Operators of gas plants and pipelines want methane leaks found without sending anyone along the line. They need a quadcopter that lives in an unattended dock, flies a patrol several times a day, films what it passes and carries a laser methane pod that aims separately from the cameras. Staff visit rarely. When they do, they must be able to change the battery by hand, without tools.

The dock is being developed alongside. It supplies 25.5 V at up to 11 A, and its charging side can be adapted to the aircraft. Its closing covers may push against the blades, which must give way unharmed. Payloads, the pod included, connect through USB-C, and so does the service computer.

The aircraft flies in rain and dust and stands in summer heat between flights. The cameras must hold their aim while it leans into the wind.

| Target | Value |
|---|---|
| Volume | 10,000 a year, each with a pod |
| Factory cost with pod | at most US$2,500 |
| Take-off mass with pod | at most 2.3 kg |
| Payload, with its mount and lead | 240 g |
| Flight time, best cruise, without pod | 54 min |
| Greatest level thrust | at least 1.8 times the weight at full payload |
| Parked size, blades left out | at most 460 wide, 420 long (mm) |
| Height, blades included | at most 240 mm |
| Recharge, nobody present | at most 60 min |
| Camera aim | level to straight down, with the aircraft leaning 35° any way |
| Gas beam aim, aircraft level | 30° up to straight down |
| Weather | IP55, air up to 45 °C |

---

**What the patrol asks of the rotors**

At full payload the aircraft weighs about 2.09 kg, or 20.5 N. The parked length of 420 mm leaves 387 between the motors' axes, so propellers of up to 375 would fit. They would need 12% less ideal power than 330 mm ones, but 14% more torque, and arms about 32 mm longer. The energy sum closes at 330, so I stay there. Neighbouring discs clear each other by 12 mm.

The pod sits well forward, which puts the estimated centre of mass 21 mm ahead of the middle. The front pair then carries (170.8 + 21) / 341.6 = 56%, or 5.8 N a rotor. At a figure of merit of 0.65 that takes about 46 W at 4,300 rpm, or 0.10 N m. The motor is rated at 0.14. At 6,300 rpm a rotor should give about 12.3 N for 0.22 N m, against a peak of 0.3. At 400 rpm/V that torque is 9 A a motor; each bridge is limited to 14 A.

**Rotors above, pod on the back**

Level arms would put the discs at the height of the hull's back, beside the 78 mm wide pod. With 15 mm of clearance the aircraft would be about 2 x (39 + 165 + 15) + 33 = 471 mm wide, which is too much. I raise the arms by 26.5°, so the discs reach in over the hull and the blades pass some 25 mm above the pod's swing. Width falls to 416 mm.

The pod could hang under the belly, but its head is 60 mm high and the belly clears the floor by 8. Another 52 mm of leg would make the aircraft 264 mm high. On the back it costs no height, but the nose and the camera head get in its way when it looks straight down.

**Arms that cost little**

Carbon tubes would be lighter, but each needs two end fittings bonded in a jig. The cost aim decides for one-piece arms in PA6-GF30, moulded hollow on a sliding core. Each tapers towards the motor, so the core draws out at the root. Full thrust bends the front root by 12.3 N x 0.177 m = 2.2 N m, which is about 6 MPa in a tube some 19 by 20 mm with a 1.7 mm wall.

Four screws hold each arm. Three aluminium hexagon rods cross the hull and join left and right arms; their screws seat on the rods, metal on metal. At a front root, 1.8 N m over the 18.5 mm between the two ties puts about 100 N on the lower one.

**Blades that give way**

Each moulded blade turns on a 3 mm steel pin, 82° one way and 98° the other. A blade of about 7.5 g, with its mass centred at about 70 mm, pulls 0.0075 x 0.07 x 660² = 230 N at full speed. The pin is held in the die-cast hub and in the motor's bell, so it carries 16 MPa in double shear. The blade is weakest just outside its eye, where about 24 mm² see about 10 MPa. Bending and the notch at the pin's hole come on top, so its fatigue life has to be worked out before release.

**Energy, and getting it in**

54 minutes at 165 W takes 148.5 Wh. Six 3.69 V, 6.768 Ah pouch cells in series hold 149.8 Wh and weigh 564 g. At full thrust six cells give about 33 A. Four larger ones would have to give 33 x 6 / 4 = 50 A, more than the 40 A connector takes. A second stack would bring the aircraft to 2.58 kg.

The pack slides in from the tail under the electronics deck. A rib keeps it from going in upside down, and a sprung bolt with a 2.6 mm travel locks it.

For charging I compare a coil with bare contacts. At 280 W, even a pair of coils with 95% efficiency loses 14 W, about half of it under the cells. Two gold-plated brass contacts in the belly, with a path of about 12 mΩ, lose 11² x 0.012 = 1.5 W. The dock must therefore have sprung pins. They press equally far ahead of and behind the centre of mass. Dirt that adds 0.1 Ω would turn 11² x 0.1 = 12 W into heat where pin and contact meet, so each pin must carry a temperature sensor, and the dock must stop the charge when one gets too hot. An ideal diode keeps the pack's voltage off the bare metal.

**Steady pictures**

The cameras hang on three direct-drive axes: pan, roll, tilt. The pan axis is out of balance. The hung mass, about 195 g, lies 5.6 mm ahead of the pan axis, so a 35° lean asks 0.195 x 9.81 x 0.0056 x sin 35° = 0.006 N m of a motor rated at 0.012.

Four silicone dampers of about 0.9 N/mm put the suspension at 21 to 22 Hz, a third of the rotors' rate in hover.

The head's electronics take up to 7 W. A die-cast aluminium shell of about 0.0135 m² sheds that at a rise of some 27 K in moving air, which plastic would not spread. Arm and yoke are cast too; at this volume milling them would cost more.

**The gas head**

One motor tilts the pod's head from the right, and a bearing carries its left side. A 20 mm lens gathers the returning light. A 21 g brass weight balances the head. Without it the motor would have to hold up to 0.0044 N m, depending on the tilt, which is over a third of its rating.

**Heat against rain**

About 15 W in a closed upper hull of 0.03 m² would raise it by some 50 K on the ground, too much in 45 °C air. A fan therefore draws air through a meshed grille at the front of the belly, over the motor bridges and out of meshed side vents. A second fan serves the processor's heat sink. Boards are varnished, and the seams of hull, camera head and pod close on gaskets or silicone beads.

**What 10,000 a year allows**

Hull, covers, liner and pod shells are injection moulded in PC-ABS, and the battery case in its flame-retardant grade. Walls are mostly 1.5 mm, with draft, and slides form the side openings. Plates are stamped, and motor bases and bells are turned. Cells, cameras, lasers, stators, magnet rings, gimbal motors, fans and bearings are bought.

**Wires and assembly**

Each arm hides three phase wires, four lamp wires and an aerial's coax. The gimbal's wires pass through its hollow axes. The pod's lead runs outside to the USB-C socket.

Latch, battery tunnel, boards and ties go into the hull first, then the wired arms. The gimbal follows, complete in its liner. Belly, top cover, propellers, pod and battery close the job. For service the pod comes off with two M3 screws and its plug, and the main and power boards lie under the top cover.

**Check against the brief**

One point below, the gas beam's aim, ends in something that must change. The model that follows doesn't have this change yet, and it holds up the release.

- Volume: the moulded, cast and stamped parts suit it.
- Cost: not shown. Parts, tooling and assembly must be priced against the US$2,500 before release. Moulded arms, cast links and bought modules serve it.
- Mass: met, 2.02 of 2.3 kg; the pod's 170 g is an estimate.
- Payload: met on that estimate, 170 g of 240.
- Flight time: to be tested. 149.8 Wh / 165 W gives 54.5 min, with no landing reserve. The flight controller must therefore break off a patrol while there is still charge to fly back to the dock against the wind and land. It must keep working out the way back from the distance, the wind and the power drawn, and add 15 Wh for the landing, nearly 5 min of hover at 190 W. That shortens the patrols: even without the pod they last at most 134.8 Wh / 165 W = 49 min, way back included. Whether the reserve is enough has to be tested in wind.
- Thrust: to be tested. The front pair sets the limit: 24.6 / 0.56 = 44 N, 2.1 times the weight.
- Parked size: met, 416 by 375 mm of 460 by 420. Height: met, about 212 of 240 mm.
- Blades: to be tested in the dock. They yield within their fold range; beyond it they bear on the hub or the motor's bell.
- Recharge: to be tested. 6.768 Ah / 11 A is 37 min before the current tapers. Lithium-ion cells usually mustn't charge above 45 °C, and a flight in 45 °C air leaves them warmer; how the dock cools them in time has to be worked out.
- Battery change: met, by hand. How often it falls due isn't shown: the cells' maker must state their cycle life at several charges a day.
- Camera aim: met. It needs 125° down, 35° up and 35° of roll, and has 140°, 113° and 52°. At full forward lean the front blades enter the wide camera's picture; at full backward lean, looking straight down, the front feet do. The buyer has yet to say whether a cropped picture will do there; if not, rotors and feet must move.
- Gas beam: missed near straight down. The head turns from 30° up to 90° down, but its view is clear only to about 75°. At 90°, with the cameras also looking down, their head covers about 15 of the lens's 20 mm. The pod's head must sit at least 15 mm further forward; the full reach has to be worked out for every camera angle, and it puts more weight on the front rotors and can bring the head into the wide camera's picture at full forward lean.
- USB-C: met for service and payload.
- IP55 and 45 °C: to be tested. The meshed openings are the weak point.

Other trade-offs: the charging contacts lie open to dirt, and each pack's current reading needs calibrating. A dirty contact can overheat at 11 A; the temperature at which the sensors on the dock's pins stop the charge has to be tested, and a stopped charge keeps the aircraft in the dock until someone cleans the contact. With rare visits that stays open: the dock needs a device that wipes the contacts, which its developers haven't confirmed.

design.py (build123d, millimetres) builds the pieces and their assembly, and ends with product, the parts list, where each made piece names the folder of its shop programs. Its other words: bodies: what moves as one, the first standing still; joins: how the copies of a body hold; joints: a tree, each at 0 in the pose drawn; stops: copies that meet at the end of a range; springs: their two ends; order: each copy with the way it comes from, and how far; show: about six seconds of the product at work; yearly: how many are made in a year; spec: the ratings, loads, sizes and flows of such a product; drives: what moves each axis; tools: tool points with their payload; balances: it walks, flies, swims or balances; harnesses: wires and cables with their ends, holds and runs, cut to length. Part 1 of 4:

FILE: design.py
"""Dock quadcopter with a three-axis camera gimbal and a tilting laser methane pod. The nose points to -Y, the left side is +X."""

import functools
import math

from build123d import *


UP, DOWN, LEFT, RIGHT, FORE, AFT = (0, 0, 1), (0, 0, -1), (1, 0, 0), (-1, 0, 0), (0, -1, 0), (0, 1, 0)
SIDES = (1, -1)
ON_BASE = (Align.CENTER, Align.CENTER, Align.MIN)
TAP_DRILL = {1.6: 1.25, 2: 1.6, 2.5: 2.05, 3: 2.5}
WALL = 1.5
THIN = 1.2
PILOT, CLEAR, WELL, BOSS = 1.6, 2.3, 4.4, 4.2  # for 2 mm thread-forming screws
SMALL_PILOT, SMALL_CLEAR, SMALL_WELL = 1.3, 1.9, 3.5  # for 1.6 mm screws

# Fuselage: side profiles (y, z, corner radius) in the middle, through the brow's lobes and on the flat side
HALF_WIDTH, LOBE_X, BAR_X = 43, 31, 14
MIDDLE = [(-83, 2, 1), (73, 2, 1), (73.5, 56, 12), (90, 76.5, 4), (97, 84, 3), (97, 90, 3), (85, 103.5, 14), (24, 104.5, 200), (-58, 116.5, 150),
          (-110, 115, 40), (-129, 108.5, 12), (-140.5, 99.5, 3), (-140.5, 93.5, 2), (-134, 94.4, 8), (-114, 94.6, 60), (-84, 94.4, 6)]
LOBE = [(-83, 2, 1), (73, 2, 1), (73.5, 56, 12), (92, 76, 6), (100, 84, 4), (100, 90.5, 4), (86, 102.5, 14), (24, 102, 200), (-58, 114, 150),
        (-108, 113.5, 40), (-128, 110.5, 12), (-143, 99, 4), (-143, 93, 4), (-135, 87.5, 10), (-114, 83.5, 60), (-84, 72, 6)]
FLANK = [(-80, 4, 1), (69, 4, 1), (69.5, 55, 12), (84.5, 77, 6), (89, 85, 3), (89, 90, 3), (80, 99.7, 10), (24, 98.5, 200), (-57, 110, 120),
         (-103, 109.8, 30), (-121, 105, 12), (-131, 98.3, 2), (-131, 94.7, 2), (-125, 90.7, 8), (-108, 85.7, 50), (-81, 73.5, 8)]
COVER_SEAM = [(-170, 96.3), (-129, 96.3), (-120, 103.3), (-102, 108.3), (-58, 108.3), (24, 97.1), (77, 98.3), (87.5, 86.8), (130, 86.8)]
BELLY_SEAM_Z, BELLY_SEAM_SLOPE = 19.5, 5
SEAM, BELLY_GAP, GASKET_SQUEEZE = 1.2, 0.8, 0.4  # the gaskets' room under the top cover and over the belly
TONGUE_H, COVER_TONGUE, BELLY_TONGUE = 1.8, (-98, 74), (-45, 22)  # tongues inside the hull's rim locate both covers
LEDGE_X = 45.7
LEDGE = [(-73, 0, 2), (52, 0, 2), (32, 45, 6), (-66, 57, 7)]
LEDGE_TOP = [(-66, 2, 1), (44, 2, 1), (29, 41, 4), (-61, 52, 4)]
CLAMP_NOTCH = [(-57, 34, 2), (29, 28, 2), (24, 39.5, 2), (-57, 49.5, 2)]
CLAMP_FLOOR = [(-56, 41, 1.5), (24.5, 34.5, 1.5), (22.5, 39.3, 1.5), (-56, 49, 1.5)]
DIMPLES, DIMPLE_D = [(31, 23), (-29, 27.5)], 8
PILLAR_NOTCH, PILLAR_NOTCH_X = (-86, -80.8, 28, 37), 37
PILLAR_CORE, PILLAR_CORE_Z = [(39.4, -84.6, 0.5), (41, -84.6, 0.5), (41, -78, 0.5), (37.6, -78, 0.5), (37, -81.8, 0.5)], 74.4
MESH_T = 0.2  # behind every vent
VENTS, VENT_SIZE = [(19.5, 88), (-0.5, 86), (-20.5, 84)], (17, 3.6)
DECK_Z, DECK_TOP, INNER_X = 76.5, 78, 41.15
FISHEYES = [((s * LOBE_X, y, z), (0, way * math.sin(math.radians(41)), math.cos(math.radians(41)))) for y, z, way in ((-133.5, 103.5, -1), (91, 95.5, 1)) for s in SIDES]
FISHEYE_D, FISHEYE_BARREL = 14, 8
COVER_SCREWS = [(s * x, y) for x, y in ((36.5, -39), (36.5, 4), (14, 80)) for s in SIDES]
COVER_BOSS_Z = 85
NOSE_SCREWS, NOSE_BOSS_Z = [(s * 21, -116) for s in SIDES], 100
COVER_WELLS = [(x, y, COVER_BOSS_Z) for x, y in COVER_SCREWS] + [(x, y, NOSE_BOSS_Z) for x, y in NOSE_SCREWS]
POD_REST = (0, -84)  # the pod's bracket bears here
PADS, PAD_Z = [(s * 29.5, -60) for s in SIDES], 116.6
BEACON = (0, -103, 115.5)
ACCESSORY_PORT, USB_DEPTH = (31, -85, 114.5), 7.5
SERVICE_PORT = (-HALF_WIDTH, -46, 42)
PORT_HOLES, PORT_HOLE_D = (-8.5, 8.5), 2
RTK_Y, RTK_Z, RTK_TOP, RTK_D, RTK_TOP_D = 42, 106, 137, 42.6, 38.6
RTK_HOLE, RTK_SCREWS = 26, [(17.4 * math.cos(math.radians(a)), 17.4 * math.sin(math.radians(a))) for a in (90, 210, 330)]

# Belly: half plans (x, y, corner radius) at the seam and at the floor
BELLY_Z, PAD_T = 8, 4
BELLY_RIM = [(19, -61.4, 26), (37.6, -83, 0.8), (43, -82, 2.5), (43, -70, 10), (45.7, -63, 10), (45.7, 38.5, 10), (43, 45, 10), (43, 73, 6)]
BELLY_FLOOR = [(23, -58, 6), (32.5, -76, 1.5), (42, -75.5, 2.5), (42.2, -68, 10), (42.8, -62, 10), (42.8, 36, 10), (42.2, 44, 10), (42, 68, 4)]
SOLES, SOLE = [(s * 37.2, y) for y in (-61.5, 51) for s in SIDES], (8.4, 18, 2)
GRILLE_SLOTS, GRILLE_PITCH = 10, 4.2
BELLY_NICKS = [(-8.5, 12.5), (63, 12)]  # place and height
BELLY_SCREWS, BELLY_BOSS_Z = [(s * 27.5, y) for y in (-33, 26) for s in SIDES], 17

# Charging contacts: the dock's sprung pins press on them from below, plus ahead of the centre of mass and minus behind it
CONTACTS, CONTACT_Z = [(0, -33), (0, -9)], BELLY_Z + 0.2
CONTACT_FLATS, CONTACT_HEAD, CONTACT_D, CONTACT_H, CONTACT_THREAD = 13, 1.8, 6, 9, (6, 7)
CONTACT_PLAY, CONTACT_LEAD_IN, CONTACT_BOSS_H, RING_TERMINAL_T = 0.3, 0.4, 8, 0.8

# Nose liner: height, half width, and y of its back wall
RECESS = [(20, 38.1, -60.9), (64, 37.6, -61.4), (80, 36.5, -70), (88, 32, -79), (92.9, 25, -87)]
RECESS_CORNERS = (21.4, 21.1, 18.8, 15.6, 12.2)  # how far its corners lie ahead of that wall
RECESS_FRONT, CEILING, LINER_T = -125, 92.9, 1.4
LINER_SCREWS, LINER_EAR_Z, CHANNEL_PLUG_T = [(s * 31, -67) for s in SIDES], 62, 3
RECESS_SCREWS = [(s * 19, -70, 80.5) for s in SIDES]

# Arms: motor place, seat height, sweep in plan, how far the root flares up, down, forward and aft, and how far its keel leans aft
FRONT_ARM = (191.5, -170.8, 177, -33, 12, 18, 27, 13, 15)
REAR_ARM = (171.5, 170.8, 171, 40.5, 4.6, 10.8, 24, 10, 1)
ARM_RISE, ARM_DROP = 26.5, 4.6
ARM_TIP, ARM_ROOT = (7.4, 7.7), (10, 10.6)  # half width and half depth
KEEL_RUN, BLEND_RUN = 45, 34
ARM_WALL = 1.9  # upright
ROOT_LAND = 0.4  # in place of a feather edge
ARM_STATIONS = (ROOT_LAND, 0.9, 1.7, 2.8, 4.3, 6.2, 8.7, 12, 16, 21, 27, 34, 42, 51, 61, 72)
ROOT_SCREWS, ROOT_SEAT = {FRONT_ARM: [(-4, -13.5), (5.5, -18)], REAR_ARM: [(1.5, -13.5), (-6.5, -15), (-15, -13.5)]}, 1.8
TIE_SCREWS, TIE_FLATS, TIE_THREAD = {FRONT_ARM: [(12, 7.5), (13.5, -11)], REAR_ARM: [(-12, 7.3)]}, 4.5, (5.9, 7)
TIE_SPIGOT_D, TIE_SPIGOT_H, TIE_MOUTH = 3.4, 0.9, 2.8
ROOT_SINK, TIE_SINK, ROOT_RIB_X = 4.1, 4.6, 36.4  # 90 degree countersinks, the larger for ISO 10642 M2
ROOT_WELL, ROOT_LINES, DRAIN_X, VENT_D, VENT_DROP = 17, (20, 23), 32, 2.4, 4.5
STUB_FROM_MOTOR, STUB_TOP = {FRONT_ARM: 94, REAR_ARM: 79}, 17.5
NACELLE_D, NACELLE_SEAM, NACELLE_DEPTH, SEAT_T = 33.2, 10, 20, 2
CAP_SCREWS = [(-1, s * 12.3) for s in SIDES]
LAMP_AT, LAMP_D = 5, 13

# Rotor motors, heights from the seat
MOTOR_D, MOTOR_H = 31.2, 20
MOTOR_SCREWS = [(9 * math.cos(math.radians(a)), 9 * math.sin(math.radians(a))) for a in (60, 120, 240, 300)]  # M2.5 on a circle of 18
BASE_T, SPIGOT_D, TUBE_D, TUBE_TOP = 3.2, 12, 11.5, 16.3
STATOR_D, STATOR_Z, STATOR_H, TEETH, TOOTH_W, POLES = 26, 4.6, 11, 12, 2.2, 14
RING_Z, RING_TOP, RING_BORE, MAGNET_BORE = 3.8, 18.2, 28.8, 26.6
SHAFT_D, BEARING_D, BEARING_W, BEARING_Z = 4, 9, 4, (2, 11.6)  # 684 bearings
JOURNAL_D = SHAFT_D - 0.02  # the shaft slips into its bearings by hand
BELL_Z, LEAD_R, LEAD_D, SHAFT_THREAD = 17, 10.3, 5, (5.6, 7)

# Propellers: blade rows are radius, leading edge, trailing edge, lift, blade angle, thickness
HINGE_R, PIN_D, ROOT_D, ROOT_T, WASHER_T, HUB_T, HUB_SCREW_R = 9, 3, 10, 4, 0.5, 2, 8
KNURL_D, PIN_SEAT_D = 3.1, 3.03  # the pins are knurled where the hub holds them
BLADE = [(11.5, 3.9, -3.9, 0, 0, 3.7), (16, 4.6, -5, 0, 4, 3.65), (22, 6.4, -8.5, 0.2, 14, 3.2), (30, 9.2, -14.5, 0.5, 21, 2.7), (40, 11, -18, 1.1, 21.5, 2.5),
         (52, 11.4, -18.4, 2, 20, 2.4), (66, 11, -17.2, 3.2, 18, 2.2), (82, 10, -15.4, 4.8, 16, 2), (98, 8.8, -13.6, 6.6, 14.5, 1.8), (114, 7.4, -12, 8.5, 13, 1.6),
         (128, 6, -10.8, 10.1, 11.5, 1.5), (140, 4.3, -10, 11, 10.5, 1.4), (150, 2, -9.7, 10.6, 10, 1.4), (158, -1.4, -10, 8.8, 9.5, 1.3), (164.6, -6.5, -10.8, 6, 9, 1.3)]
FOLD = (-82, 98)  # until the blade meets the bell or a leg of the hub
ROTOR_ANGLES = (-68, -54, -20, 10)

# Gimbal, from the point where roll and tilt axes cross
GIMBAL, PAN_Y = (0, -122, 46), 11
PANCAKE_D, PANCAKE_ROTOR_D, PANCAKE_H, PANCAKE_CASE, PANCAKE_BORE, PANCAKE_R = 21, 20, 8, 4.2, 5, 7.5
PANCAKE_SCREWS = [(PANCAKE_R, 0), (0, PANCAKE_R), (-PANCAKE_R, 0), (0, -PANCAKE_R)]
ROTOR_SCREW_R = 8.5
ROTOR_SCREWS = [(ROTOR_SCREW_R, 0), (0, ROTOR_SCREW_R), (-ROTOR_SCREW_R, 0), (0, -ROTOR_SCREW_R)]
PAN_RANGE, ROLL_RANGE, TILT_RANGE, POD_RANGE = (-65, 65), (-52, 52), (-140, 113), (-90, 30)
STOP_PLAY = 0.2  # degrees from the end of a range to its lug
HEAD_X, HEAD_FRONT, HEAD_BACK = 30, 21, 24
FACE_T = 2
HEAD_WAIST = [(21.7, -31, 5), (HEAD_X, -17, 8), (HEAD_X, 15, 8), (19, 31, 6)]
HEAD_BROW = [(21, -30.4, 5), (28.5, -18, 8), (28, 15, 8), (19, 30.2, 6)]
HEAD_FACE = [(19.5, -30, 4), (26, -19, 5), (24, 16, 8), (19, 27, 5)]
HEAD_HIP = [(17.5, -28.5, 6), (27.5, -14.5, 8), (27.5, 13.5, 8), (17, 28.5, 6)]
HEAD_TAIL = [(11, -20, 6), (20, -10, 8), (20, 10, 8), (11, 20, 6)]
HEAD_FINS, HEAD_FINS_Z = list(range(-14, 15, 4)), 32.2
TELE, MEDIUM, WIDE, THERMAL, RANGER, NIGHT_LAMP = (-14, 17), (8.5, 17.5), (-7.5, -5), (16, -3.5), (-11, -22.5), (12.5, -22.5)
CAMERA_SCREWS, CAMERA_THREAD, CAMERA_BOARD_Y = [(s * 23.5, z) for z in (13, -15) for s in SIDES], (5, 6.5), 8
PIVOT_D, PIVOT_IN, PIVOT_OUT, TILT_FACE = 24, 30.6, 39.5, 28.2
YOKE_IN, YOKE_BACK, YOKE_H, YOKE_ARM_X = 38, 43.6, 6.5, 33.6
PAN_FACE, PAN_UNDER, PAN_BACK, PAN_HALF, PAN_HOLE = 45, 39, 56.6, 5, 25
DAMPERS, PLATE_T = [(s * x, y) for x, y in ((10, -19.6), (17, 8.4)) for s in SIDES], 1.2  # from the pan axis; they stand evenly round the hung mass's centre
DAMPER_NECK, COVER_T, PAN_STOP_R, PAN_STOP_D = 4.4, 0.5, 15.5, 3
COWL_R, COWL_HALF, COWL_X = 12.4, 7.9, 32.2
IDLER_BORE, IDLER_D, IDLER_W, IDLER_X, TRUNNION_BORE = 8, 16, 5, 31.8, 6  # 688 bearing
IDLER_SEAT = IDLER_BORE + 0.005  # ISO fit k5

# Gas pod, from the middle of its tilt axis
POD = (0, -142.5, 143.5)
POD_X, POD_FRONT, POD_BACK = 31, 24.5, 27
POD_WAIST = [(24, -28.5, 2), (POD_X, -21, 2), (POD_X, 22, 2), (23.5, 31, 2)]
POD_CHIN = [(24, -28.2, 2), (30.8, -20.5, 2), (30.8, 21.8, 2), (23.3, 30.8, 2)]
POD_BROW = [(23, -22, 2), (30.5, -11.5, 2), (30.5, 20.5, 2), (22.5, 30.5, 2)]
POD_FACE = [(22, -16, 2), (27.5, -8, 2), (27.5, 15.5, 1), (26.5, 18, 1)]
POD_HIP = [(23.5, -28, 2), (30.6, -20.5, 2), (30.6, 21.5, 2), (23, 30.6, 2)]
POD_TAIL = [(20, -15, 2), (26, -8.7, 2), (26, 10.5, 2), (20, 17.7, 2)]
LENS, LENS_D, BEAMS, BEAM_D = (-4, 7), 20, [(-11.7, 23.5), (3.7, 23.5)], 10
POD_SCREWS, BLOCK_SCREWS, SENSOR_BOARD_Y = [(18, 23), (-18, -20), (18, -20)], [(14.5, 2), (-3, -10.5)], 14
POD_CAP_D, POD_CAP_X, PRONG_X, PRONG_H, POD_SEAT_X = 41, 38.8, 35.5, 6, 30.4
BLOCK_Y, BLOCK_POSTS, POST_THREAD, LASER_D, BARREL_D = -17, [(11, 14), (-15.5, -6)], (5, 6.5), 8, LENS_D + 2.8
LENS_Y, BARREL_Y, BEAM_WINDOW_Y = -19.5, -22.4, -19.3
WEIGHT, WEIGHT_Y, WEIGHT_Z, WEIGHT_SCREWS = (26, 12, 8), 2.3, -20.3, (-7, 7)  # it brings the head's centre of mass onto the tilt axis
POD_STOP, POD_STOP_HALF = 240, 7  # degrees from the nose over the top
POD_WEB_X, POD_POCKETS = (23.6, 25.8), (14.6, 11.3)  # the webs' faces, and half the height of the pockets behind the left and right pivots
POD_BASE_X, BRACKET_T = 25, 1.5
POD_FLOOR = PAD_Z + BRACKET_T - POD[2]
POD_BASE = [(50, POD_FLOOR, 1.5), (136, POD_FLOOR, 1.5), (136, -17, 2), (119, -15, 2), (96, 3, 4), (50, 7.5, 1.5)]
POD_SOCKET, POD_BUTTON, POD_LIGHT, POD_USB = (91, -6), (76, -8.5), (64, -10), (95, -17.5)
POD_BOARD_X, POD_BOARD_AT, POD_BOARD_HOLES, POD_GROMMET = -17, (84, -10.5), [(-20, 6.5), (20, -6.5)], (101, -14)
HOUSING_SCREWS, WING_HOLE = [(66, 1.6), (56, -20.7), (119, -20.3)], ((28.4, 37, 0), AFT, 3.5, 3.5)
BRACKET_SCREWS = [(s * 8, y) for y in (111, 127) for s in SIDES]

# Battery and its latch
BATTERY_Z, BATTERY_X, BATTERY_H, BATTERY_FRONT, BATTERY_BACK, BATTERY_LEAD_IN = 50, 33, 25.5, -38, 92, 1.5
CELL, CELL_Y, BMS_Y, CUSHION = (58, 112, 6.8), -27, -31, (50, 102, 7.5)  # the stack may swell by 8.5%
TUNNEL_SCREWS, TUNNEL_EAR_Z = [(s * 38, y) for y in (-28, 36) for s in SIDES], 70
KEY_X, KEY_Z, KEY_END = 30, 22.5, 64  # the pack's upper left edge is rebated for a rib, which stops a pack that is upside down
SEAL_Y, PLUG_FLANGE, PLUG_BACK, PLUG_SCREWS = (66.9, 71.05), (40, 12, 3.4), 6, (-16.5, 16.5)
LATCH_Y, LATCH_Z = 57.5, 50
LATCH_TRAVEL, LATCH_COLLAR, LATCH_STEM, KNOB_SOCKET, KNOB_SCREW_Z = 2.6, (8.4, 13), (5.4, 3.6), (8, 6.2), 6.3

# Boards and cooling
BOARD_Z, BOARD_T = 82, 1.2
POWER_Y, POWER_SIZE, POWER_HOLES = -12, (58, 52), [(25, 0), (-25, 0), (0, -22.5), (0, 22.5)]
MAIN_Y, MAIN_SIZE, MAIN_HOLES = 45, (58, 56), [(s * 15, y) for y in (-14, 14) for s in SIDES]
CHIP, SINK_LENGTH, SINK_FOOT, SINK_H = (14, 14, 1.4), 36, 2.6, 10
GAP_PAD, GAP_PAD_SQUEEZE = 1, 0.25  # the thermal pad
FAN, FAN_H, FAN_PITCH, FAN_THREAD = 25, 7, 20, (4, 5)  # a standard 25 mm fan
FAN_SCREWS = [(u * FAN_PITCH / 2, v * FAN_PITCH / 2) for u in SIDES for v in SIDES]
SINK_FINS = [(FAN_PITCH / 2, 3.7), (-0.2, 1), (-2.9, 1), (-5.6, 1), (-FAN_PITCH / 2, 3.7)]  # place and thickness; the rear cross tie lies in the gap
INTAKE_Y, INTAKE_Z, DUCT_HALF, DUCT_TOP, DUCT_BOSS = -52.7, 25.5, 24, 39.5, 4.6  # the intake fan's seat
BELLY_BOARD_Y, BELLY_BOARD_Z, BELLY_HOLES = 32, 16, [(-16, -20), (16, 20), (16, -20), (-16, 20)]
DOWN_EYES, DOWN_RANGER, DOWN_LAMP = [(0, -17), (0, 17)], (-6, 0), (9, 0)


def tan(degrees):
    return math.tan(math.radians(degrees))


def cos(degrees):
    return math.cos(math.radians(degrees))


def sin(degrees):
    return math.sin(math.radians(degrees))


def outline(corners, flowing=False):
    """A closed wire through corners (u, v, radius), listed anticlockwise; flowing corners are parabolas."""
    points = [Vector(u, v) for u, v, _ in corners]
    arcs = []
    for k, point in enumerate(points):
        back, on = points[k - 1] - point, points[(k + 1) % len(points)] - point
        half = back.get_angle(on) / 2
        run = min(corners[k][2] / tan(half), 0.48 * back.length, 0.48 * on.length)
        crest = (back.normalized() + on.normalized()).normalized() * (run * (1 - sin(half)) / cos(half)) if run else Vector()
        arcs.append((point + back.normalized() * run, point + crest, point + on.normalized() * run))
    edges = []
    for k, arc in enumerate(arcs):
        if corners[k][2]:
            edges.append(Edge.make_bezier(arc[0], points[k], arc[2]) if flowing else Edge.make_three_point_arc(*arc))
        edges.append(Edge.make_line(arc[2], arcs[(k + 1) % len(arcs)][0]))
    return Wire(edges)


def inset(corners, by):
    """The same corners with every side moved inward."""
    points, moved = [Vector(u, v) for u, v, _ in corners], []
    for k, point in enumerate(points):
        a, b = (point - points[k - 1]).normalized(), (points[(k + 1) % len(points)] - point).normalized()
        place = point + Vector(-a.Y - b.Y, a.X + b.X) * (by / (1 + a.dot(b)))
        radius = corners[k][2] and max(corners[k][2] - math.copysign(1, a.cross(b).Z) * by, 0.3)
        moved.append((place.X, place.Y, radius))
    return moved


def rect(width, height, radius=0, at=(0, 0)):
    return [(at[0] + u * width / 2, at[1] + v * height / 2, radius) for u, v in ((-1, -1), (1, -1), (1, 1), (-1, 1))]


def span(u0, u1, v0, v1, radius=0):
    return rect(abs(u1 - u0), abs(v1 - v0), radius, ((u0 + u1) / 2, (v0 + v1) / 2))


def shifted(corners, at):
    return [(u + at[0], v + at[1], r) for u, v, r in corners]


def flipped(corners):
    return [(-u, v, r) for u, v, r in reversed(corners)]


def both(half):
    return half + flipped(half)


def stack(plane, *levels):
    """A straight-sided loft through levels (height above the plane, corners)."""
    return Solid.make_loft([plane.offset(height) * outline(corners) for height, corners in levels], ruled=True)


def pad(plane, corners, start, end, draft=0):
    """The corners extruded from start to end, narrowing by the draft."""
    if draft:
        return stack(plane, (start, corners), (end, inset(corners, abs(end - start) * tan(draft))))
    return Solid.extrude(Face(plane.offset(start) * outline(corners)), plane.z_dir * (end - start))


def turned(steps, at=(0, 0, 0), way=UP, bore=0):
    """A solid of revolution through steps (diameter, height); with bore=None the steps close on themselves."""
    ends = [] if bore is None else [(bore, steps[-1][1]), (bore, steps[0][1])]
    section = Face(Wire.make_polygon([(d / 2, 0, z) for d, z in [*steps, *ends]]))
    return Plane(at, z_dir=way).location * Solid.revolve(section, 360, Axis.Z)


def peg(at, way, d, length, draft=0):
    return turned([(d, 0), (d - 2 * length * tan(draft), length)], at, way)


def pilot(at, way, depth, d=PILOT):
    """A cored hole with a lead-in, for a thread-forming screw."""
    return turned([(d + 0.5, -0.05), (d, 0.3), (d - 0.1, depth)], at, way)


def drilled_hole(at, way, d, depth, countersink=0):
    mouth = [(countersink, 0), (d, (countersink - d) / 2)] if countersink else [(d, 0)]
    return turned([(0, 0), *mouth, (d, depth), (0, depth + 0.3 * d)], at, way, None)


def tapped(at, way, d, thread, depth):
    """A blind tapped hole that ends in the drill's point."""
    core = TAP_DRILL[d]
    return turned([(0, 0), (d, 0), (d, thread), (core, thread), (core, depth), (0, depth + 0.3 * core)], at, way, None)


def counterbore(seat, way, depth, grip, well=WELL, clear=CLEAR, draft=1):
    """A screw's well, rising from its seat along way, and its clearance hole."""
    return turned([(clear, -grip), (clear, 0), (well, 0), (well + 2 * depth * tan(draft), depth)], seat, way)


def sector(r0, r1, a0, a1, x0, x1):
    """Part of a ring round the X axis; its angles run from the nose over the top."""
    return Rot(-a0, 0, 0) * Solid.revolve(Face(outline(span(x0, x1, -r1, -r0))), a1 - a0, Axis((0, 0, 0), RIGHT))


def hexagon(flats, at=(0, 0)):
    return shifted([(flats / 2 / cos(30) * cos(a), flats / 2 / cos(30) * sin(a), 0) for a in range(0, 360, 60)], at)


def pair(solid):
    return [solid, solid.mirror(Plane.YZ)]


def oval(x, y0, y1, down, up, centre, shear=0, full=(0.8, 0.8), keel=0, lean=0.06):
    """A section across X: two arches that meet in a crease at y0 and y1, on a line of that shear through centre (y, z)."""
    edges = []
    for way, height, fullness in ((1, up, full[0]), (-1, -down, full[1])):
        low, wide = 0.35 + 0.6 * fullness, 0.1 + 0.75 * fullness
        side, high = 1 - lean - 0.3 * (1 - fullness) ** 2, 1.6 - low / 2
        arch = [((y0 + y1) / 2 + way * u * (y1 - y0) / 2 + keel * (way < 0) * (1 if v == high else 0.9 * (v == low and u > 0)), v * height) for u, v in ((1, 0), (side, low), (wide, high), (-wide, high), (-side, low), (-1, 0))]
        edges.append(Edge.make_bezier(*[(x, centre[0] + y, centre[1] + z + shear * y) for y, z in arch]))
    return Wire(edges)


def facing(at, way, x_dir=None):
    """A place whose Z points along way."""
    return Plane(at, x_dir=x_dir, z_dir=way).location


def spot(place, x=0, y=0, z=0):
    return [round(v, 3) for v in (place * Pos(x, y, z)).position]


def heading(place, x=0, y=0, z=0):
    return [round(a - b, 3) for a, b in zip(spot(place, x, y, z), spot(place))]


# ---------------------------------------------------------------- Arms

def arm_length(arm):
    return arm[0] - HALF_WIDTH


def shank_stations(arm, short):
    return [ARM_STATIONS[-1] + (arm_length(arm) - short - ARM_STATIONS[-1]) * k / 7 for k in range(1, 8)]


def arm_point(arm, x):
    """The centre line of a left arm, x out from the hull's side."""
    return Vector(x, x * tan(arm[3]), x * tan(ARM_RISE) / cos(arm[3]))


def arm_root(arm):
    return Vector(arm[0], arm[1], arm[2] - ARM_DROP) - arm_point(arm, arm_length(arm))


def arm_seat(arm):
    """The motor's seat, with X pointing away from the hull."""
    return Location(arm_point(arm, arm_length(arm)) + (0, 0, ARM_DROP), (0, 0, arm[3]))


def stub_seat(arm):
    """Where the aerial stub stands, from the motor's seat."""
    back = STUB_FROM_MOTOR[arm]
    depth = ARM_TIP[1] + (ARM_ROOT[1] - ARM_TIP[1]) * back * cos(arm[3]) / arm_length(arm)
    return Location((-back, 0, depth + 0.3 - ARM_DROP - back * tan(ARM_RISE)))


def arm_section(arm, x, wall=0, skin=0):
    """The outside at x, or with wall the bore; skin shrinks the outside evenly."""
    sweep, crest, depth, fore, aft, keel = arm[3:]
    wide, deep = (a + (b - a) * x / arm_length(arm) - skin for a, b in zip(ARM_ROOT, ARM_TIP))
    wide, deep = (wide - wall * cos(ARM_RISE)) / cos(sweep), deep - wall
    out = x + (16 if wall else 0.3 - ROOT_LAND)
    top = crest * max(1 - x / (3.2 * crest + 4 * bool(wall)), 0) ** 2 * (0.8 if wall else 1)
    low = flare(out, KEEL_RUN) * (1.2 if wall else 1)
    centre = arm_point(arm, x)
    return oval(x, -wide - fore * flare(out), wide + aft * flare(out), deep + depth * low, deep + top,
                (centre.Y, centre.Z), sin(sweep) * tan(ARM_RISE), (0.75, 0.8 - 0.6 * low), keel * low ** 1.5 * (not wall))


def flare(x, run=BLEND_RUN):
    return max(1 - math.sqrt(x / run), 0) ** 2


def flare_pockets(arm, more=0):
    """Core out the front arms' deep fairing."""
    if arm != FRONT_ARM:
        return []
    lead = 3 - more / 3
    room = Solid.make_loft([Pos(-arm_point(arm, lead)) * arm_section(arm, x, skin=ARM_WALL + 0.2 - more) for x in (2.2, 3.2, 4.5, 6.2, 8.7, 12, 16)])
    side = lambda x: shifted([(-50, 0.03 * x - 6 - more, 0), (-9.2 - 0.03 * x + more, 0.03 * x - 6 - more, 0), (4 - 0.03 * x + more, 40, 0), (-50, 40, 0)], tuple(arm_point(arm, x))[1:])
    return [room & stack(Plane.YZ, (-2, side(-2)), (20, side(20)))]


def nacelle():
    """The round end of an arm, below the motor's seat."""
    with BuildPart() as part:
        with BuildSketch(Plane.XZ):
            with BuildLine():
                Polyline((NACELLE_D / 2 - 9, -NACELLE_DEPTH + 1), (0, -NACELLE_DEPTH + 1), (0, 0), (MOTOR_D / 2, 0), (NACELLE_D / 2, -NACELLE_SEAM))
                TangentArc((NACELLE_D / 2, -NACELLE_SEAM), (NACELLE_D / 2 - 9, -NACELLE_DEPTH + 1), tangent=(-0.06, -1))
            make_face()
        revolve(axis=Axis.Z)
    return part.part.solid()


def cap_room(gap=0):
    """What the tip cap takes from the arm."""
    return pad(Plane.XZ, inset([(-27, -30, 0), (30, -30, 0), (30, -NACELLE_SEAM + 0.1, 0), (-11, -NACELLE_SEAM + 0.1, 0), (-19, -16, 0)], gap), -20, 20)


def stub_plane(lift=0):
    return Plane((0, 0, lift), x_dir=(cos(ARM_RISE), 0, sin(ARM_RISE)), z_dir=(-sin(ARM_RISE), 0, cos(ARM_RISE)))


def stub_ring(length, width, lift):
    """An outline on the arm's sloping back that measures length by width from above."""
    return stub_plane(lift) * outline(rect(length / cos(ARM_RISE), width, width * 0.45))


def stub_socket(more=0):
    return pad(stub_plane(), inset(rect(9.8 / cos(ARM_RISE), 4.8, 2.1), -more), 0.5, -2.9, 1)


@functools.cache
def arm_bore(arm):
    stations = (-3, 0, 3, 6, 9, *ARM_STATIONS[7:], *shank_stations(arm, 7))
    return Solid.make_loft([arm_section(arm, x, ARM_WALL) for x in stations])


def arm_holes(arm):
    """Drilled in a jig, which keeps the motor's seat true to the root: start, way, diameter, depth, countersink."""
    seat = arm_seat(arm)
    holes = [(spot(seat, z=24), DOWN, SPIGOT_D + 0.1, 24.2 + SEAT_T), (spot(seat, -LEAD_R), DOWN, LEAD_D + 0.5, SEAT_T + 0.5)]
    holes += [(spot(seat, x, y), DOWN, 2.9, SEAT_T + 0.5) for x, y in MOTOR_SCREWS] + [(spot(seat, x, y, 0.1 - NACELLE_SEAM), UP, SMALL_PILOT, 6) for x, y in CAP_SCREWS]
    for places, d, sink in ((ROOT_SCREWS[arm], CLEAR, ROOT_SINK), (TIE_SCREWS[arm], TIE_SPIGOT_D + 0.1, TIE_SINK)):
        holes += [((ROOT_SEAT + ROOT_WELL, y, z), RIGHT, sink, ROOT_WELL) for y, z in places] + [((ROOT_SEAT, y, z), RIGHT, d, ROOT_SEAT + 0.5, sink) for y, z in places]
    return holes + [(spot(seat, NACELLE_D / 2, 0, -VENT_DROP), heading(seat, -1), VENT_D, 6)]


@functools.cache
def left_arm(arm, drilled):
    seat, stub, drain = arm_seat(arm), arm_seat(arm) * stub_seat(arm), Location(arm_point(arm, DRAIN_X), (0, 0, arm[3])) * stub_plane().location
    shank = Solid.make_loft([arm_section(arm, x) for x in (*ARM_STATIONS, *shank_stations(arm, 4))])
    land = Solid.extrude(shank.faces().sort_by(Axis.X)[0], (-ROOT_LAND, 0, 0))
    under_skin = Solid.make_loft([arm_section(arm, x, skin=0.2) for x in ARM_STATIONS[4:]])
    lines = [peg(arm_point(arm, x), arm_point(arm, 1), 32, 0.5) - under_skin for x in ROOT_LINES]  # the root's joint lines
    with BuildPart() as hollow:  # under the motor
        for z, d in ((-NACELLE_DEPTH, NACELLE_D - 3.2), (-SEAT_T, NACELLE_D - 3.8)):
            with BuildSketch(Plane.XY.offset(z)), Locations((-(z + NACELLE_SEAM) * tan(ARM_RISE), 0)):
                Circle(d / 2)
        loft(ruled=True)
        add(turned([(NACELLE_D - 0.2, -25), (MOTOR_D - 3.2, 0)]), mode=Mode.INTERSECT)
        add([stack(Plane.XY, (-NACELLE_SEAM, span(x - 1.9, x + 1.9, y * 0.86, y * 1.4, 1.7)), (-1, span(x - 6.6, x + 1.9, y * 0.845, y * 1.4, 1.7))) for x, y in CAP_SCREWS], mode=Mode.SUBTRACT)
        add(cap_room())
    with BuildPart() as part:
        add(shank - seat * peg((0, 0, -1), UP, 40, 20))
        add([land, seat * nacelle(), stub * Solid.make_loft([stub_ring(14.6, 8.6, -1.6), stub_ring(13, 8, 0)], True), drain * peg((0, 0, -8), DOWN, 7, 2.6, 25)])
        add(arm_bore(arm) - seat * peg((0, 0, -SEAT_T - 0.3), UP, 40, 20), mode=Mode.SUBTRACT)
        add([seat * hollow.part, *flare_pockets(arm), stub * stub_socket(), drain * peg((0, 0, -11), UP, VENT_D, 4.5, 1), *lines], mode=Mode.SUBTRACT)
        if drilled:
            add([drilled_hole(*hole) for hole in arm_holes(arm)], mode=Mode.SUBTRACT)
    return part.part


def right_arm(arm, drilled):
    with BuildPart() as part:
        add(left_arm(arm, drilled))
        mirror(about=Plane.YZ, mode=Mode.REPLACE)
    return part.part


def make_front_left_arm(drilled=True):
    return left_arm(FRONT_ARM, drilled)


def make_front_right_arm(drilled=True):
    return right_arm(FRONT_ARM, drilled)


def make_rear_left_arm(drilled=True):
    return left_arm(REAR_ARM, drilled)


def make_rear_right_arm(drilled=True):
    return right_arm(REAR_ARM, drilled)


def tip_shank(wall=0):
    """The last stretch of any arm, from the motor's seat."""
    sections = []
    for x in (-32, -5):
        wide, deep = ARM_TIP[0] - 0.015 * x - wall * cos(ARM_RISE), ARM_TIP[1] - 0.017 * x - wall
        sections.append(oval(x, -wide, wide, deep, deep, (0, x * tan(ARM_RISE) - ARM_DROP), full=(0.75, 0.8)))
    return Solid.make_loft(sections, True)


def make_tip_cap():
    floor = -NACELLE_DEPTH + 1 + WALL
    with BuildPart() as part:
        add([nacelle(), tip_shank()])
        add(turned([(LAMP_D + 2, -NACELLE_DEPTH + 0.5), (LAMP_D + 6, -15.5)], (LAMP_AT, 0, 0)))
        add(cap_room(0.05), mode=Mode.INTERSECT)
        add([turned([(16, floor), (23, floor + 1.4), (28, floor + 4.4), (NACELLE_D - 3.4, -NACELLE_SEAM + 0.5)]), tip_shank(ARM_WALL)], mode=Mode.SUBTRACT)
        add([peg((x, y, -NACELLE_SEAM + 0.1), DOWN, 5.6, 9, -1) & nacelle() for x, y in CAP_SCREWS])
        add([counterbore((x, y, -NACELLE_SEAM - 1.4), DOWN, 9, 2, SMALL_WELL, SMALL_CLEAR) for x, y in CAP_SCREWS], mode=Mode.SUBTRACT)
        add(turned([(LAMP_D + 0.1, -22), (LAMP_D + 0.1, floor - 0.3), (LAMP_D + 2.3, floor - 0.3), (LAMP_D + 2.6, -11)], (LAMP_AT, 0, 0)), mode=Mode.SUBTRACT)
    return part.part


def make_lamp_lens():
    """Its flange rests on z = 0 and the dome hangs below; the lamp board lies on its rim."""
    with BuildPart() as part:
        with BuildSketch(Plane.XZ):
            with BuildLine():
                r = LAMP_D / 2
                Polyline((r - 0.05, -1.7), (r, 0), (r + 1, 0), (r + 1, 1.6), (r - 1.1, 1.6), (r - 1.2, -1))
                TangentArc((0, -2.4), (r - 1.2, -1), tangent=(1, 0))
                Line((0, -2.4), (0, -3.6))
                TangentArc((0, -3.6), (r - 0.05, -1.7), tangent=(1, 0))
            make_face()
        revolve(axis=Axis.Z)
    return part.part


def make_aerial_stub():
    level = lambda length, width, z: Plane.XY.offset(z) * outline(rect(length, width, width * 0.45))
    with BuildPart() as part:
        add(Solid.make_loft([stub_ring(13, 8, 0), level(7, 5.2, STUB_TOP - 1.2), level(6.2, 4.4, STUB_TOP - 0.3), level(4.6, 3, STUB_TOP)], True))
        add(Solid.make_loft([stub_ring(8.6, 4.55, -1.2), stub_ring(9.7, 4.7, 0.05)], True))  # spigot
        add(Solid.make_loft([stub_ring(6.4, 2.6, -1.5), level(4, 2.2, STUB_TOP - WALL)], True), mode=Mode.SUBTRACT)
    return part.part


# ---------------------------------------------------------------- Fuselage

@functools.cache
def fuselage(wall=0):
    """Hull, brow and tail as one body, lofted from side to side."""
    mix = lambda a, b, t: [tuple(p + (q - p) * t for p, q in zip(c, d)) for c, d in zip(a, b)]
    middle, lobe, flank = inset(MIDDLE, wall), inset(LOBE, wall), inset(FLANK, wall * 0.35)
    rows = []
    for x in (0, 4, 8, 11, 14, 17, 20, 23, 26, 28.5, LOBE_X):
        t = min(max((x - BAR_X) / (LOBE_X - 1 - BAR_X), 0), 1)
        crown, swell = mix(middle, lobe, (x / LOBE_X) ** 2), mix(middle, lobe, t * t * (3 - 2 * t))
        rows.append((x, swell[:6] + crown[6:10] + swell[10:]))
    for turn in (12, 24, 35, 46, 56, 66, 75):
        rows.append((LOBE_X + (HALF_WIDTH - LOBE_X - wall * 0.9) * sin(turn) / sin(75), mix(lobe, flank, (1 - cos(turn)) / (1 - cos(75)))))
    rows = [(-x, corners) for x, corners in rows[:0:-1]] + rows
    return Solid.make_loft([Plane.YZ.offset(x) * outline(corners, flowing=True) for x, corners in rows])


def above_cover_seam(lift=0):
    line = [(y, z + lift, 0) for y, z in COVER_SEAM]
    return pad(Plane.YZ, line + [(line[-1][0], 160, 0), (line[0][0], 160, 0)], -80, 80)


def belly_seam(lift=0):
    return Plane((0, 0, BELLY_SEAM_Z + lift), x_dir=LEFT, z_dir=(0, sin(BELLY_SEAM_SLOPE), cos(BELLY_SEAM_SLOPE)))


def recess(grow=0):
    """The room in which the gimbal swings."""
    levels = []
    for (z, half, back), corner in zip(RECESS, RECESS_CORNERS):
        plan = both([(half * 0.2 + 15, RECESS_FRONT - (CEILING - z) * 0.03, 3), (half, -112, 8), (half, back - corner, 3), (half * 0.505, back, half * 0.7)])
        levels.append((z + grow * min(max((z - 64) / 29, 0), 1) ** 2, inset(plan, -grow * (0.7 if z == CEILING else 1))))
    return stack(Plane.XY, *levels)


def recess_screw_bosses(more=0):
    return [pad(Plane.XY, inset(span(x - 3.5, x + 3.5, y - 11, y + WALL, 1), -more), z - 9, z + 3.6 + more, 0.6) for x, y, z in RECESS_SCREWS]


def liner_opening(more=0):
    bays = [pad(Plane.XY, inset(span(x - 4.2, x + 4.2, GIMBAL[1] + PAN_Y + y - 4.2, -116, 4), -more), 88, 99) for x, y in DAMPERS[:2]]
    return recess(LINER_T + 0.15 + more).fuse(pad(Plane.XY, inset(span(-22.5, 22.5, -125.6, -77, 6), -more), 88, 99), *bays, *recess_screw_bosses(0.03 + more))


@functools.cache
def upper_room():
    rooms = pad(Plane.XY, span(-INNER_X, INNER_X, -150, 110), DECK_TOP, 125, -0.6).fuse(*pair(pad(Plane.XY, span(35.3, INNER_X - 0.1, 72.2, 100), DECK_TOP + 1, 60.5, 1)))
    return fuselage(WALL) & rooms


def root_screw_places(table=ROOT_SCREWS):
    """(y, z) of the arms' screws in the hull's side."""
    return [(arm_root(arm).Y + y, arm_root(arm).Z + z) for arm in (FRONT_ARM, REAR_ARM) for y, z in table[arm]]


DECK_POSTS = [(x, POWER_Y + y, BOARD_Z) for x, y in POWER_HOLES] + [(x, MAIN_Y + y, BOARD_Z) for x, y in MAIN_HOLES] + [(x, y, COVER_BOSS_Z) for x, y in COVER_SCREWS]


def battery_window():
    return pad(Plane.XZ, rect(2 * BATTERY_X + 0.8, 2 * BATTERY_H + 0.9, 2, (0, BATTERY_Z - 0.05)), -69, -98, -0.55)


RECESS_PILOTS = [((x, y + WALL - 0.2, z), AFT, PILOT, 5.4) for x, y, z in RECESS_SCREWS]

def make_hull(drilled=True):
    ribs = [rib for y, z in root_screw_places() for rib in pair(pad(Plane.XY, span(ROOT_RIB_X, 44, y - 2.1, y + 2.1, 1.5), DECK_Z + 0.5, z - 2.4, 0.6))]
    guides = [pad(Plane.XY, span(-44, -BATTERY_X - 0.6, LATCH_Y + s * (LATCH_COLLAR[0] / 2 - 0.1), LATCH_Y + s * (LATCH_COLLAR[0] / 2 + 1.9)), DECK_Z + 0.5, LATCH_Z - 7, 0.55) for s in SIDES]  # cheeks beside the latch bolt
    guides += pair(pad(Plane.YZ, [(-32, DECK_Z + 0.1, 0), (-31, BATTERY_Z + BATTERY_H + 0.3, 0), (58, BATTERY_Z + BATTERY_H + 0.3, 0), (KEY_END, DECK_Z + 0.1, 0)], KEY_X - 2, KEY_X - 0.8))  # rails over the pack
    guides.append(pad(Plane.XY, span(KEY_X + 0.6, BATTERY_X - 0.6, KEY_END - 12, KEY_END, 0.6), DECK_Z + 0.5, BATTERY_Z + KEY_Z + 0.4, 1))
    key = lambda arm, x, wall: Pos(arm_root(arm) + (x, 0, 0)) * arm_section(arm, 0, ARM_WALL + wall)
    with BuildPart() as bay:  # above the deck
        add(upper_room() - above_cover_seam(1))
        add([pad(Plane.XY, span(x - 2.2, x + 2.2, y, y + 8, 1), DECK_Z + 0.5, z + 2.2, 0.6) for x, y, z in RECESS_SCREWS], mode=Mode.SUBTRACT)
        add([peg((x, y, z), DOWN, BOSS, z - DECK_Z - 0.5, -1) for x, y, z in DECK_POSTS], mode=Mode.SUBTRACT)
    with BuildPart() as hold:  # below the deck
        add([pad(Plane.XY, span(-INNER_X, INNER_X, -80.8, 70.8, 5), DECK_Z, 5, -0.55),
             *pair(stack(Plane.XY, (5, span(38, LEDGE_X - 1.4, -61, 26, 1)), (27, span(38, LEDGE_X - 1.8, -60, 25, 1))))])
        bosses = [pad(Plane.XY, span(x * 0.945, x * 1.15, y - 2.1, y + 2.1, 2), DECK_Z + 0.5, TUNNEL_EAR_Z, 0.6) for x, y in TUNNEL_SCREWS]
        bosses += [peg((x, y, LINER_EAR_Z), UP, 4, DECK_Z - LINER_EAR_Z + 0.5, -0.6) for x, y in LINER_SCREWS]
        add(ribs + guides + bosses + pair(pad(Plane.XY, span(30, 46, -86, -79), DECK_Z + 0.5, 4, 0.6)), mode=Mode.SUBTRACT)
    with BuildPart() as ledge:
        add(stack(Plane.YZ, (HALF_WIDTH - 0.2, LEDGE), (LEDGE_X, LEDGE_TOP)))
        add(stack(Plane.YZ, (HALF_WIDTH + 0.1, CLAMP_FLOOR), (LEDGE_X + 0.1, CLAMP_NOTCH)), mode=Mode.SUBTRACT)
        add([peg((LEDGE_X + 0.1, y, z), RIGHT, DIMPLE_D, 0.6, 20) for y, z in DIMPLES], mode=Mode.SUBTRACT)
    lugs = [lug for arm in (FRONT_ARM, REAR_ARM) for lug in pair(Solid.make_loft([key(arm, -0.1, 0.1), key(arm, 1, 1.4)], True))]  # they key the arms
    lugs.append(pad(Plane.YZ, rect(24, 12, 2, SERVICE_PORT[1:]), -HALF_WIDTH + 0.5, -LEDGE_X + 0.3, 2))
    lugs.append(pad(Plane.YZ, rect(9.2, 7.2, 1.5, (LATCH_Y, LATCH_Z)), -HALF_WIDTH + 0.5, -HALF_WIDTH - 4, 1))  # the latch's guide
    vents = [Face(Plane.YZ.offset(HALF_WIDTH + 1) * outline([(u + (v - z) * 0.6, v + (u - y) * 0.1, r) for u, v, r in rect(*VENT_SIZE, 0.8, (y, z))])) for y, z in VENTS]
    holes = [hole for vent in vents for hole in pair(Solid.extrude(vent, (-3.5, 0, 0)))]
    holes += pair(pad(Plane.YZ, span(*PILLAR_NOTCH), PILLAR_NOTCH_X, HALF_WIDTH + 1, -1))
    hidden = [battery_window(), *pair(pad(Plane.XY, span(15, 35, -60, -43, 3), DECK_Z - 0.1, DECK_TOP + 0.1))]  # wires and cooling air pass the deck
    for arm in (FRONT_ARM, REAR_ARM):
        hidden += pair(Solid.make_loft([key(arm, -2.2, 2.5), key(arm, 1.5, 2.4)], True) & pad(Plane.XY, rect(200, 300), DECK_TOP + 0.6, 120))
    hidden.append(pad(Plane.YZ, rect(9.6, 3.9, 1.7, SERVICE_PORT[1:]), -40.5, -47, -0.6))  # USB-C receptacle
    hidden += [peg((-INNER_X, SERVICE_PORT[1] + y, SERVICE_PORT[2]), RIGHT, PORT_HOLE_D, 5, -0.6) for y in PORT_HOLES]
    hidden.append(pad(Plane.YZ, inset(rect(*LATCH_STEM, 0.3, (LATCH_Y, LATCH_Z)), -0.12), -40.5, -48, -0.5))
    hidden += [pilot((x, y, z), DOWN, 6) for x, y, z in DECK_POSTS] + [pilot((x, y, TUNNEL_EAR_Z), UP, 6) for x, y in TUNNEL_SCREWS]
    hidden += [pilot((x, y, LINER_EAR_Z), UP, 7) for x, y in LINER_SCREWS]
    hidden += [pilot((s * HALF_WIDTH, y, z), (-s, 0, 0), HALF_WIDTH - ROOT_RIB_X + 0.2) for y, z in root_screw_places() for s in SIDES]
    hidden += [hole for at in root_screw_places(TIE_SCREWS) for hole in pair(pad(Plane.YZ, hexagon(TIE_FLATS + 0.15, at), INNER_X - 0.05, HALF_WIDTH + 1.2))]
    hidden += pair(pad(Plane.XY, PILLAR_CORE, DECK_TOP + 0.1, PILLAR_CORE_Z, 1)) + [drilled_hole(*hole) for hole in RECESS_PILOTS] * drilled
    with BuildPart() as part:
        add(fuselage() - above_cover_seam())
        add(pair(ledge.part.solid()) + lugs)
        split(bisect_by=belly_seam())
        add([bay.part, hold.part], mode=Mode.SUBTRACT)
        add(liner_opening(), mode=Mode.SUBTRACT)
        add(holes + hidden, mode=Mode.SUBTRACT)
    return part.part


def make_top_cover(drilled=True):
    wells, socket_floor = [peg(at, UP, WELL + 2.2, 35, -1) for at in COVER_WELLS], ACCESSORY_PORT[2] - USB_DEPTH
    with BuildPart() as room:
        add(upper_room() & above_cover_seam(-1))
        add([peg((0, RTK_Y, RTK_Z - WALL), DOWN, RTK_D - 2.6, 6, -2), pad(Plane.XY, rect(9, 14, 2, ACCESSORY_PORT[:2]), ACCESSORY_PORT[2] - WALL, 109, -2),
             peg((*BEACON[:2], BEACON[2] - 1.7), DOWN, LAMP_D + 2.4, 4, -2), pad(Plane.XY, span(-60, 60, -160, 120), 0, 125) - above_cover_seam(SEAM)])
        seats = [turned([(FISHEYE_D - 1, -1.5), (FISHEYE_D + 14, 2)], at, way) & above_cover_seam(SEAM) for at, way in FISHEYES]
        add(wells + seats + [peg((x, y, PAD_Z - 6.4), UP, 7, 8, -1) for x, y in PADS], mode=Mode.SUBTRACT)
        add(pair(pad(Plane.XY, span(INNER_X - 0.5, HALF_WIDTH, *COVER_TONGUE), 115, 93, 0.6) & above_cover_seam(SEAM)), mode=Mode.SUBTRACT)
        add(pair(pad(Plane.XY, span(INNER_X - 1.45, INNER_X + 0.2, *COVER_TONGUE), 115, 93, 0.6) & above_cover_seam(-TONGUE_H)), mode=Mode.SUBTRACT)
        add(pad(Plane.XY, rect(6.3, 12, 2.8, ACCESSORY_PORT[:2]), socket_floor - THIN, ACCESSORY_PORT[2], -0.6), mode=Mode.SUBTRACT)  # the socket's sleeve and floor
    holes = [turned([(FISHEYE_BARREL + 0.1, -3), (FISHEYE_BARREL + 0.1, 0)] * drilled + [(FISHEYE_D + 0.6, 0), (FISHEYE_D + 16, 3.5)], at, way) for at, way in FISHEYES]
    holes += [counterbore((x, y, z + WALL), UP, 30, 2) for x, y, z in COVER_WELLS] + [peg((x, y, PAD_Z), DOWN, 4, 5.2) for x, y in PADS]
    holes += [peg((*BEACON[:2], 110), UP, LAMP_D + 0.1, 8), pad(Plane.XY, rect(3.9, 9.6, 1.7, ACCESSORY_PORT[:2]), socket_floor, 118, -0.55),
              pad(Plane.XY, rect(2.4, 7, 1, ACCESSORY_PORT[:2]), socket_floor - 2, socket_floor + 1)]
    holes += [peg((0, RTK_Y, 100), UP, RTK_HOLE, 8)] * drilled + [peg((x, RTK_Y + y, 104), UP, SMALL_CLEAR, 4) for x, y in RTK_SCREWS]
    with BuildPart() as part:
        add(fuselage())
        add([peg((0, RTK_Y, RTK_Z), DOWN, RTK_D + 0.4, 6, -8), *[pad(Plane.XY, rect(9, 12, 3, at), PAD_Z, 112, -12) for at in PADS],
             pad(Plane.XY, rect(12, 17, 3, ACCESSORY_PORT[:2]), ACCESSORY_PORT[2], 110, -12), peg(BEACON, DOWN, LAMP_D + 4, 3, -35), pad(Plane.XY, rect(20, 3, 1, POD_REST), PAD_Z, 115, -12)])
        add(room.part, mode=Mode.SUBTRACT)
        add(holes, mode=Mode.SUBTRACT)
    return part.part


def make_cover_gasket():  # 30 Shore A, squeezed by a quarter
    with BuildPart() as part:
        add(above_cover_seam(-GASKET_SQUEEZE / 2) - above_cover_seam(SEAM + GASKET_SQUEEZE / 2))
        add(fuselage(), mode=Mode.INTERSECT)
        add(upper_room(), mode=Mode.SUBTRACT)
    return part.part


def belly_rim(wall=0, lift=-BELLY_GAP):
    return belly_seam(lift) * outline([(x, y / cos(BELLY_SEAM_SLOPE), r) for x, y, r in inset(both(BELLY_RIM), wall)])


def belly_body(wall=0):
    floor = Plane.XY.offset(BELLY_Z + wall) * outline(inset(both(BELLY_FLOOR), wall * 0.85))
    return Solid.make_loft([floor, belly_rim(wall, -BELLY_GAP + 0.05 * bool(wall))], True)


def grille(more=0):
    return [pad(Plane.XY, rect(2.4 + more, 12 + more, 0, ((k - (GRILLE_SLOTS - 1) / 2) * GRILLE_PITCH, -61.6)), BELLY_Z - 1, 17 + more, 1) for k in range(GRILLE_SLOTS)]


def contact_pockets(wall=0):
    """The charging contacts' heads lie in these, and can't turn."""
    return [pad(Plane.XY, hexagon(CONTACT_FLATS + CONTACT_PLAY + 2 * wall, at), CONTACT_Z + CONTACT_HEAD + wall, BELLY_Z, -1) for at in CONTACTS]


def make_belly_cover(drilled=True):
    feet = [([(32.7, -75.8, 1.5), (41.9, -75.4, 2.5), (42.6, -48, 2), (24, -50, 2)], SOLES[0]), (span(26, 41.9, 32, 67.8, 4), SOLES[2])]
    on_board = lambda x, y, z: (x, BELLY_BOARD_Y + y, z)
    with BuildPart() as part:
        add(belly_body())
        for top, sole in feet:
            add(pair(stack(Plane.XY, (PAD_T, rect(*SOLE, sole)), (BELLY_Z, top))))
        add(belly_body(WALL), mode=Mode.SUBTRACT)
        for top, sole in feet:
            add(pair(stack(Plane.XY, (PAD_T + WALL, inset(rect(*SOLE, sole), 1.4)), (BELLY_Z + WALL + 0.1, inset(top, 1.7)))), mode=Mode.SUBTRACT)
        ledge = pad(Plane.XY, span(LEDGE_X - 3.3, LEDGE_X + 1, *BELLY_TONGUE), BELLY_Z + 1, 30, 0.6)
        add(pair(ledge & belly_body()))
        add(pair((ledge & pad(Plane.XY, rect(2 * LEDGE_X - 3.8, 200), 15, 30)).split(belly_seam(TONGUE_H), Keep.BOTTOM)))
        add([peg((x, y, BELLY_BOSS_Z), DOWN, WELL + 2.4, BELLY_BOSS_Z - BELLY_Z - 1, -1) for x, y in BELLY_SCREWS])
        add([peg(on_board(x, y, BELLY_BOARD_Z), DOWN, BOSS, BELLY_BOARD_Z - BELLY_Z - 1, -1) for x, y in BELLY_HOLES])
        bore = CONTACT_D + CONTACT_PLAY
        add(contact_pockets(WALL) + [peg((*at, CONTACT_Z + CONTACT_BOSS_H), DOWN, bore + 2 * THIN, CONTACT_BOSS_H, -1) for at in CONTACTS])
        holes = [counterbore((x, y, BELLY_BOSS_Z - WALL), DOWN, 9, 2) for x, y in BELLY_SCREWS] + [pilot(on_board(x, y, BELLY_BOARD_Z), DOWN, 6) for x, y in BELLY_HOLES]
        holes += [peg(on_board(*at, BELLY_Z - 1), UP, FISHEYE_BARREL + 0.2, 3) for at in DOWN_EYES]
        seat = [(bore + 2 * CONTACT_LEAD_IN, CONTACT_HEAD), (bore, CONTACT_HEAD + CONTACT_LEAD_IN), (bore + 0.15, CONTACT_BOSS_H)]
        holes += contact_pockets() + [turned(seat, (*at, CONTACT_Z)) for at in CONTACTS]
        holes += [pad(Plane.XY, rect(6.2, 12.2, 1, on_board(*DOWN_RANGER, 0)), BELLY_Z - 1, BELLY_Z + 2)] + [peg(on_board(*DOWN_LAMP, BELLY_Z - 1), UP, LAMP_D + 0.25, 3)] * drilled
        add(holes, mode=Mode.SUBTRACT)
        add(grille(), mode=Mode.SUBTRACT)
        add([nick for y, z in BELLY_NICKS for nick in pair(pad(Plane.XY, span(38, 48, y - 1.5, y + 1.5), BELLY_Z + 0.6, z, 8) - belly_body(0.3))], mode=Mode.SUBTRACT)
    return part.part


CONTACT_SHANK = [(CONTACT_D + 0.5, CONTACT_HEAD), (CONTACT_D, CONTACT_HEAD + 0.25), (CONTACT_D, CONTACT_H - 0.2), (CONTACT_D - 0.4, CONTACT_H)]


def make_charging_contact():
    """The head's face meets the dock's pins; the shank's end takes a DIN 46234 ring terminal for M3."""
    with BuildPart() as part:
        add(pad(Plane.XY, hexagon(CONTACT_FLATS), 0, CONTACT_HEAD))
        add(turned(CONTACT_SHANK))
        add(tapped((0, 0, CONTACT_H), DOWN, 3, *CONTACT_THREAD), mode=Mode.SUBTRACT)
    return part.part


def make_belly_gasket():
    plan = [(x, y / cos(BELLY_SEAM_SLOPE), r) for x, y, r in both(BELLY_RIM)]
    with BuildPart() as part:
        with BuildSketch():
            add(Face(outline(inset(plan, 0.1)), [outline(inset(plan, WALL - 0.1))]))
        extrude(amount=BELLY_GAP + GASKET_SQUEEZE)
    return part.part


def duct_room(less=0):
    return belly_body(WALL + 0.03 + less) + Solid.extrude(Face(belly_rim(WALL + 0.45 + less, -BELLY_GAP - 0.1)), (0, 0, DUCT_TOP))


def make_intake_duct():
    """Shuts the grille off from the hull, so that the intake fan draws outside air only."""
    section = span(-DUCT_HALF, DUCT_HALF, 0, DUCT_TOP, 2)
    with BuildPart() as room:
        add(pad(Plane.XZ, inset(section, THIN), THIN - INTAKE_Y, 72, -1))
        add([peg((x, INTAKE_Y, INTAKE_Z + z), FORE, BOSS, DUCT_BOSS, 1) for x, z in FAN_SCREWS], mode=Mode.SUBTRACT)
    with BuildPart() as part:
        add(pad(Plane.XZ, section, -INTAKE_Y, 70, -1))
        add([room.part, peg((0, INTAKE_Y + 0.1, INTAKE_Z), FORE, FAN - 1.8, THIN + 0.2)], mode=Mode.SUBTRACT)
        add(duct_room(), mode=Mode.INTERSECT)
        add([pilot((x, INTAKE_Y, INTAKE_Z + z), FORE, DUCT_BOSS + 0.5) for x, z in FAN_SCREWS], mode=Mode.SUBTRACT)
    return part.part


def make_foot_pad():
    with BuildPart() as part:
        with BuildSketch():
            RectangleRounded(*SOLE)
        extrude(amount=PAD_T)
    return part.part


def liner_trim(grow=0):
    """The liner ends where it meets the pillars, cheeks and chin."""
    side = [(-81.5, 0, 0), (-30, 0, 0), (-30, 125, 0), (-160, 125, 0), (-160, 93.5, 0), (-114, 85, 0), (-82.7, 72.5, 6)]
    chin = pad(Plane.XZ, both([(27, 80, 0), (25, 87, 0), (BAR_X + 1, CEILING + grow, 0)]), 117, 170)
    return pad(Plane.YZ, inset(side, grow), -70, 70) - chin


RECESS_HOLES = [((x, y - 0.1, z), AFT, CLEAR, WALL + 0.5) for x, y, z in RECESS_SCREWS]
